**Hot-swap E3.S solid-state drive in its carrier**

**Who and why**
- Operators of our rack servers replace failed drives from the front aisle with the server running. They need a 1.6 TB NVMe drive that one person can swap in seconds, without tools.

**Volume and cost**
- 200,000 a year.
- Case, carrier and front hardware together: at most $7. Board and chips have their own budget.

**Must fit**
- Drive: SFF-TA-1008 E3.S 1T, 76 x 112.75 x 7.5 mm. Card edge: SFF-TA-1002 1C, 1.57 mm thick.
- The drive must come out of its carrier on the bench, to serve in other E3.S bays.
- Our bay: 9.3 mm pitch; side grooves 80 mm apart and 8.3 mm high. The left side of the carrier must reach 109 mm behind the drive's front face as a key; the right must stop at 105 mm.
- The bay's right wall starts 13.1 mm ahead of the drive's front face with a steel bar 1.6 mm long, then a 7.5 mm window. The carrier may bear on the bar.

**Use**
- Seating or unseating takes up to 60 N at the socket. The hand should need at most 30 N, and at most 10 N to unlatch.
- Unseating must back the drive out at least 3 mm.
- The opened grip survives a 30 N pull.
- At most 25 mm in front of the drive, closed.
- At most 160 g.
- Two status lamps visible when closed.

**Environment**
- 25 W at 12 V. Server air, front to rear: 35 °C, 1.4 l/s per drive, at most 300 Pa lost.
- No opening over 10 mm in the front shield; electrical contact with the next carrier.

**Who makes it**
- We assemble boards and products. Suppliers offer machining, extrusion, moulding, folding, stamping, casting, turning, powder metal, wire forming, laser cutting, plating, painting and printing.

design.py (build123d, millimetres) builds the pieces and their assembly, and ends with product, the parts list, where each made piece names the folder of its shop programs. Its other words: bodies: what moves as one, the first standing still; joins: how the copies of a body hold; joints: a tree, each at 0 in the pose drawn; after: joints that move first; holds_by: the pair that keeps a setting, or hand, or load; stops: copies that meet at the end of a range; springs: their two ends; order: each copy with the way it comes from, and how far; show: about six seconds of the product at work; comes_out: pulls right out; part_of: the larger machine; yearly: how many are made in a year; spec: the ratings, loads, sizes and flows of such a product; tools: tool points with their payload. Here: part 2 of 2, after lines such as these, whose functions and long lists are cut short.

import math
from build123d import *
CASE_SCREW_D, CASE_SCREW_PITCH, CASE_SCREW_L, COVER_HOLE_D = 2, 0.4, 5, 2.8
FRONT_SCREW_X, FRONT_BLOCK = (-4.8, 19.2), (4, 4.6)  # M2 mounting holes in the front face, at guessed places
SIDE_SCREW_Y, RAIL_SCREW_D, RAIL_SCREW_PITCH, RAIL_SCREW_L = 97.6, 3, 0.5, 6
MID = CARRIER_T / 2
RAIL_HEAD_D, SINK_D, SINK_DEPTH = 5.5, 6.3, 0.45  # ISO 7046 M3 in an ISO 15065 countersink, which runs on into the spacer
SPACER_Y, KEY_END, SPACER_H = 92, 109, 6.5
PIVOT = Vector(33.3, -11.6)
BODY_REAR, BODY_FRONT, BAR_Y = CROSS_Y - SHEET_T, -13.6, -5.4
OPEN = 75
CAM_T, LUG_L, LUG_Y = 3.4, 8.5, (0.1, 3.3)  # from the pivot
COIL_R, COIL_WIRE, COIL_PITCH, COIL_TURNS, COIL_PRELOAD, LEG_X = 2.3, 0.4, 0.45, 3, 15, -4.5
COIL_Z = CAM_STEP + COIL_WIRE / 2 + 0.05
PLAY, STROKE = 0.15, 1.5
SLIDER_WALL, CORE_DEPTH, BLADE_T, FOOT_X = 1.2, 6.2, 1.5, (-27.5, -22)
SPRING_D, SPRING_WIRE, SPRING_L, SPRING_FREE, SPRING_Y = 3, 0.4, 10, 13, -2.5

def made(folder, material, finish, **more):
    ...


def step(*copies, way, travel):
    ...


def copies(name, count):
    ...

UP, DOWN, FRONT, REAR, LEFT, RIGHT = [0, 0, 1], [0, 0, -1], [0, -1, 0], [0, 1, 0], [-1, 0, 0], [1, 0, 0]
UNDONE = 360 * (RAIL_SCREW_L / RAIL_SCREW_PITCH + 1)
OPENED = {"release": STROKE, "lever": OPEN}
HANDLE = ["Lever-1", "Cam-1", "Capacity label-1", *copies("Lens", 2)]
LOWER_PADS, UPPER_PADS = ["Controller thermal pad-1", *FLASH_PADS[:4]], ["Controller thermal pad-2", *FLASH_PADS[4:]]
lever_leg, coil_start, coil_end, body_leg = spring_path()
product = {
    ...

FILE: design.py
    "pieces": {
        "Base": made("base", "aluminium A380", "#2a2a2c paint"),
        "Cover": made("cover", "aluminium A380", "#5c5c5a paint"),
        "Board": made("board", "FR4", "green"),
        "Controller": {"bought": "NVMe controller chip, BGA 19 x 19, 0.8 V 7 W", "material": "epoxy", "finish": "black plastic", "grams": 1.8},
        "Flash package": {"bought": "NAND flash chip 512 GB, BGA 12 x 18, 2.5 V 1.5 W", "material": "epoxy", "finish": "black plastic", "grams": 0.6},
        # the pads are of very soft, ceramic-filled silicone, and stick by their own tack
        "Controller thermal pad": made("controller_pad", "silicone", "#8fa3b8 plastic"),
        "Flash thermal pad": made("flash_pad", "silicone", "#8fa3b8 plastic"),
        # every screw has a locking patch on its thread
        "Case screw": {"bought": "ISO7045 M2x5", "finish": "blackened steel"},
        "Tie screw": {"bought": "ISO10642 M2x5", "finish": "blackened steel"},
        "Rating label": made("rating_label", "PET", "white plastic"),
        "Frame": made("frame", "steel DC01", "zinc steel"),
        "Spacer": made("spacer", "steel DC01", "zinc steel"),
        "Key spacer": made("key_spacer", "steel DC01", "zinc steel"),
        "Rail screw": {"bought": "countersunk screw ISO 7046 M3 x 6, cross recess", "material": "steel", "finish": "zinc steel", "grams": 0.37,
                       "threads": [{"male": True, "d": RAIL_SCREW_D, "pitch": RAIL_SCREW_PITCH, "from": [0, 0, (RAIL_SCREW_D - SINK_D) / 2], "to": [0, 0, -RAIL_SCREW_L]}]},
        "Front body": made("front_body", "zinc", "#333335 paint", set=True),
        "Front screw": {"bought": "ISO7045 M2x5", "finish": "blackened steel"},
        "EMI land": made("emi_land", "stainless steel 304", "stainless steel"),
        "EMI spring": made("emi_spring", "stainless spring steel 301", "stainless steel", flexible=True),
        "EMI tape": made("emi_tape", "PET", "#3a3a3c plastic"),
        "Light pipe": made("light_pipe", "PC", "clear"),
        "Lever": made("lever", "PBT-GF30 V0", "#2c2c2f plastic"),
        "Lens": made("lens", "PC", "clear"),
        "Capacity label": made("capacity_label", "PET", "#242427 plastic"),
        "Cam": made("cam", "sintered stainless steel", "stainless steel"),
        "Lever spring": made("lever_spring", "stainless spring steel 301", "stainless steel", flexible=True),
        "Pivot pin": made("pivot_pin", "cold-heading steel C10C", "nickel", set=True),
        "Release slider": made("slider", "PC-ABS V0", "#2c2c2f plastic"),
        "Release spring": made("release_spring", "stainless steel 304", "stainless steel"),
    },

    "bodies": {
        "carrier": ["Frame-1"],
        "lever": HANDLE,
        "slider": ["Release slider-1"],
        "drive": ["Base-1", "Cover-1", "Board-1", "Controller-1", *copies("Flash package", 4), *LOWER_PADS, *UPPER_PADS,
                  *copies("Case screw", 4), "Tie screw-1", "Rating label-1"],
        "right screw": ["Rail screw-1"],
        "left screw": ["Rail screw-2"],
        "left front screw": ["Front screw-1"],
        "right front screw": ["Front screw-2"],
    },
    "joins": [
        *[[chip, "Board-1", "solder"] for chip in ["Controller-1", *copies("Flash package", 4)]],
        *[[pad, half, "glue"] for pads, half in ((LOWER_PADS, "Base-1"), (UPPER_PADS, "Cover-1")) for pad in pads],
        *[[lens, "Lever-1", "press"] for lens in copies("Lens", 2)],
        ["Rating label-1", "Cover-1", "glue"], ["Capacity label-1", "Lever-1", "glue"], ["EMI tape-1", "EMI spring-1", "glue"], ["EMI land-1", "Front body-1", "glue"],
        ["Spacer-1", "Frame-1", "weld"], ["Key spacer-1", "Frame-1", "weld"], ["Pivot pin-1", "Front body-1", "stake"], ["Front body-1", "Frame-1", "stake"],
    ],
    "joints": [
        {"name": "release", "type": "slide", "on": "carrier", "moves": "slider", "at": [FOOT_X[1], BODY_FRONT, MID], "axis": LEFT, "range": [0, STROKE]},
        # the hand frees the bolt only to open: in closing, the lever's tip pushes it aside by its ramp
        {"name": "lever", "type": "hinge", "on": "carrier", "moves": "lever", "at": [PIVOT.X, PIVOT.Y, MID], "axis": UP, "range": [0, OPEN],
         "after": {"release": STROKE}, "holds_by": ["Release slider-1", "Lever-1"]},
        # on the bench, the drive comes out of its carrier once its four screws are out
        {"name": "drive", "type": "slide", "on": "carrier", "moves": "drive", "at": [0, 0, MID], "axis": REAR, "range": [0, KEY_END + 1], "comes_out": True,
         "after": {**OPENED, **{f"{side} {kind}": UNDONE for side in ("left", "right") for kind in ("screw", "front screw")}}},
        *[{"name": name, "type": "screw", "on": "drive", "moves": name, "at": [0, SIDE_SCREW_Y, MID], "axis": way, "pitch": RAIL_SCREW_PITCH, "range": [0, UNDONE], "comes_out": True}
          for name, way in (("right screw", RIGHT), ("left screw", LEFT))],
        *[{"name": name, "type": "screw", "on": "drive", "moves": name, "at": [x, 0, MID], "axis": FRONT, "pitch": CASE_SCREW_PITCH, "range": [0, UNDONE], "comes_out": True, "after": OPENED}
          for name, x in zip(("left front screw", "right front screw"), FRONT_SCREW_X)],
    ],
    "stops": [
        {"joint": "release", "at": 0, "between": ["Release slider-1", "Frame-1"]},
        {"joint": "release", "at": STROKE, "between": ["Release slider-1", "Frame-1"]},
        # the lever rests on the bolt, and meets the body 0.2 further on
        {"joint": "lever", "at": 0, "between": ["Lever-1", "Front body-1"]},
        {"joint": "lever", "at": OPEN, "between": ["Cam-1", "Front body-1"]},
    ],
    "springs": [
        {"copy": "Release spring-1", "from": ["carrier", [FOOT_X[0] - SPRING_L, SPRING_Y, MID]], "to": ["slider", [FOOT_X[0], SPRING_Y, MID]]},
        {"copy": "Lever spring-1", "from": ["carrier", list(PIVOT + body_leg + (0, 0, MID + COIL_Z + (coil_end - coil_start) / 360 * COIL_PITCH))],
         "to": ["lever", list(PIVOT + lever_leg + (0, 0, MID + COIL_Z))]},
    ],
    "order": [
        {"group": "handle", "steps": [{"put": ["Lever-1"]}, step(*copies("Lens", 2), way=REAR, travel=10), step("Cam-1", way=REAR, travel=15),
                                      step("Lever spring-1", way=REAR, travel=15), step("Capacity label-1", way=FRONT, travel=5)]},
        {"group": "rails", "steps": [{"put": ["Frame-1"]}, step("Spacer-1", way=LEFT, travel=5), step("Key spacer-1", way=RIGHT, travel=5)]},
        {"group": "card", "steps": [{"put": ["Board-1"]}, step("Controller-1", *copies("Flash package", 4), way=UP, travel=5)]},
        {"group": "lid", "steps": [{"put": ["Cover-1"]}, step(*UPPER_PADS, way=DOWN, travel=5)]},
        {"group": "drive", "steps": [{"put": ["Base-1"]}, step(*LOWER_PADS, way=UP, travel=10), step("@card", way=UP, travel=10), step("@lid", way=UP, travel=10),
                                     step(*copies("Case screw", 4), way=UP, travel=10), step("Tie screw-1", way=DOWN, travel=10), step("Rating label-1", way=UP, travel=5)]},
        {"put": ["Front body-1"]},
        step("@handle", way=FRONT, travel=25),
        step("Pivot pin-1", way=UP, travel=12),
        step("Release slider-1", way=LEFT, travel=30),
        step("Release spring-1", *copies("Light pipe", 2), way=REAR, travel=25),
        step("EMI land-1", way=REAR, travel=15),
        step("EMI spring-1", way=REAR, travel=15),
        step("EMI tape-1", way=UP, travel=5),
        step("@rails", way=REAR, travel=10),
        step("@drive", way=REAR, travel=115),
        step(*copies("Front screw", 2), way=FRONT, travel=25),  # with the lever open
        step("Rail screw-1", way=RIGHT, travel=10),
        step("Rail screw-2", way=LEFT, travel=10),
    ],
    "show": [
        {"light": True, "seconds": 1},
        {"move": {"release": STROKE}, "seconds": 0.7},
        {"move": {"lever": OPEN}, "seconds": 1.2},
        {"move": {"release": 0}, "seconds": 0.5},
        {"move": {"lever": 6}, "seconds": 1.4},
        {"move": {"release": STROKE}, "seconds": 0.3},
        {"move": {"lever": 0}, "seconds": 0.4},
        {"move": {"release": 0}, "seconds": 0.3},
    ],
    "spec": {
        # the envelope is the standard's; the card edge's place and the mounting holes are guessed
        "mates": [["Base-1", "E3.S"]],
        "swap": {"pull": FRONT, "grip": "Lever-1", "release": "release", "tools": False},
        "loads": [{"on": "Cam-1", "newtons": 60, "way": REAR, "at": [PIVOT.X + LUG_L - 1, PIVOT.Y, MID]}, {"joint": "lever", "newtons": 30}],
        "air": {"in": FRONT, "watts": 25, "rise": 15, "m_s": 3, "inlet": 35},
        # 25 W is the rating; the board draws 16 W at work
        "ip": 20, "volts": 12, "watts": 25, "size": [134, 82, 9.7], "grams": 138,
    },
}
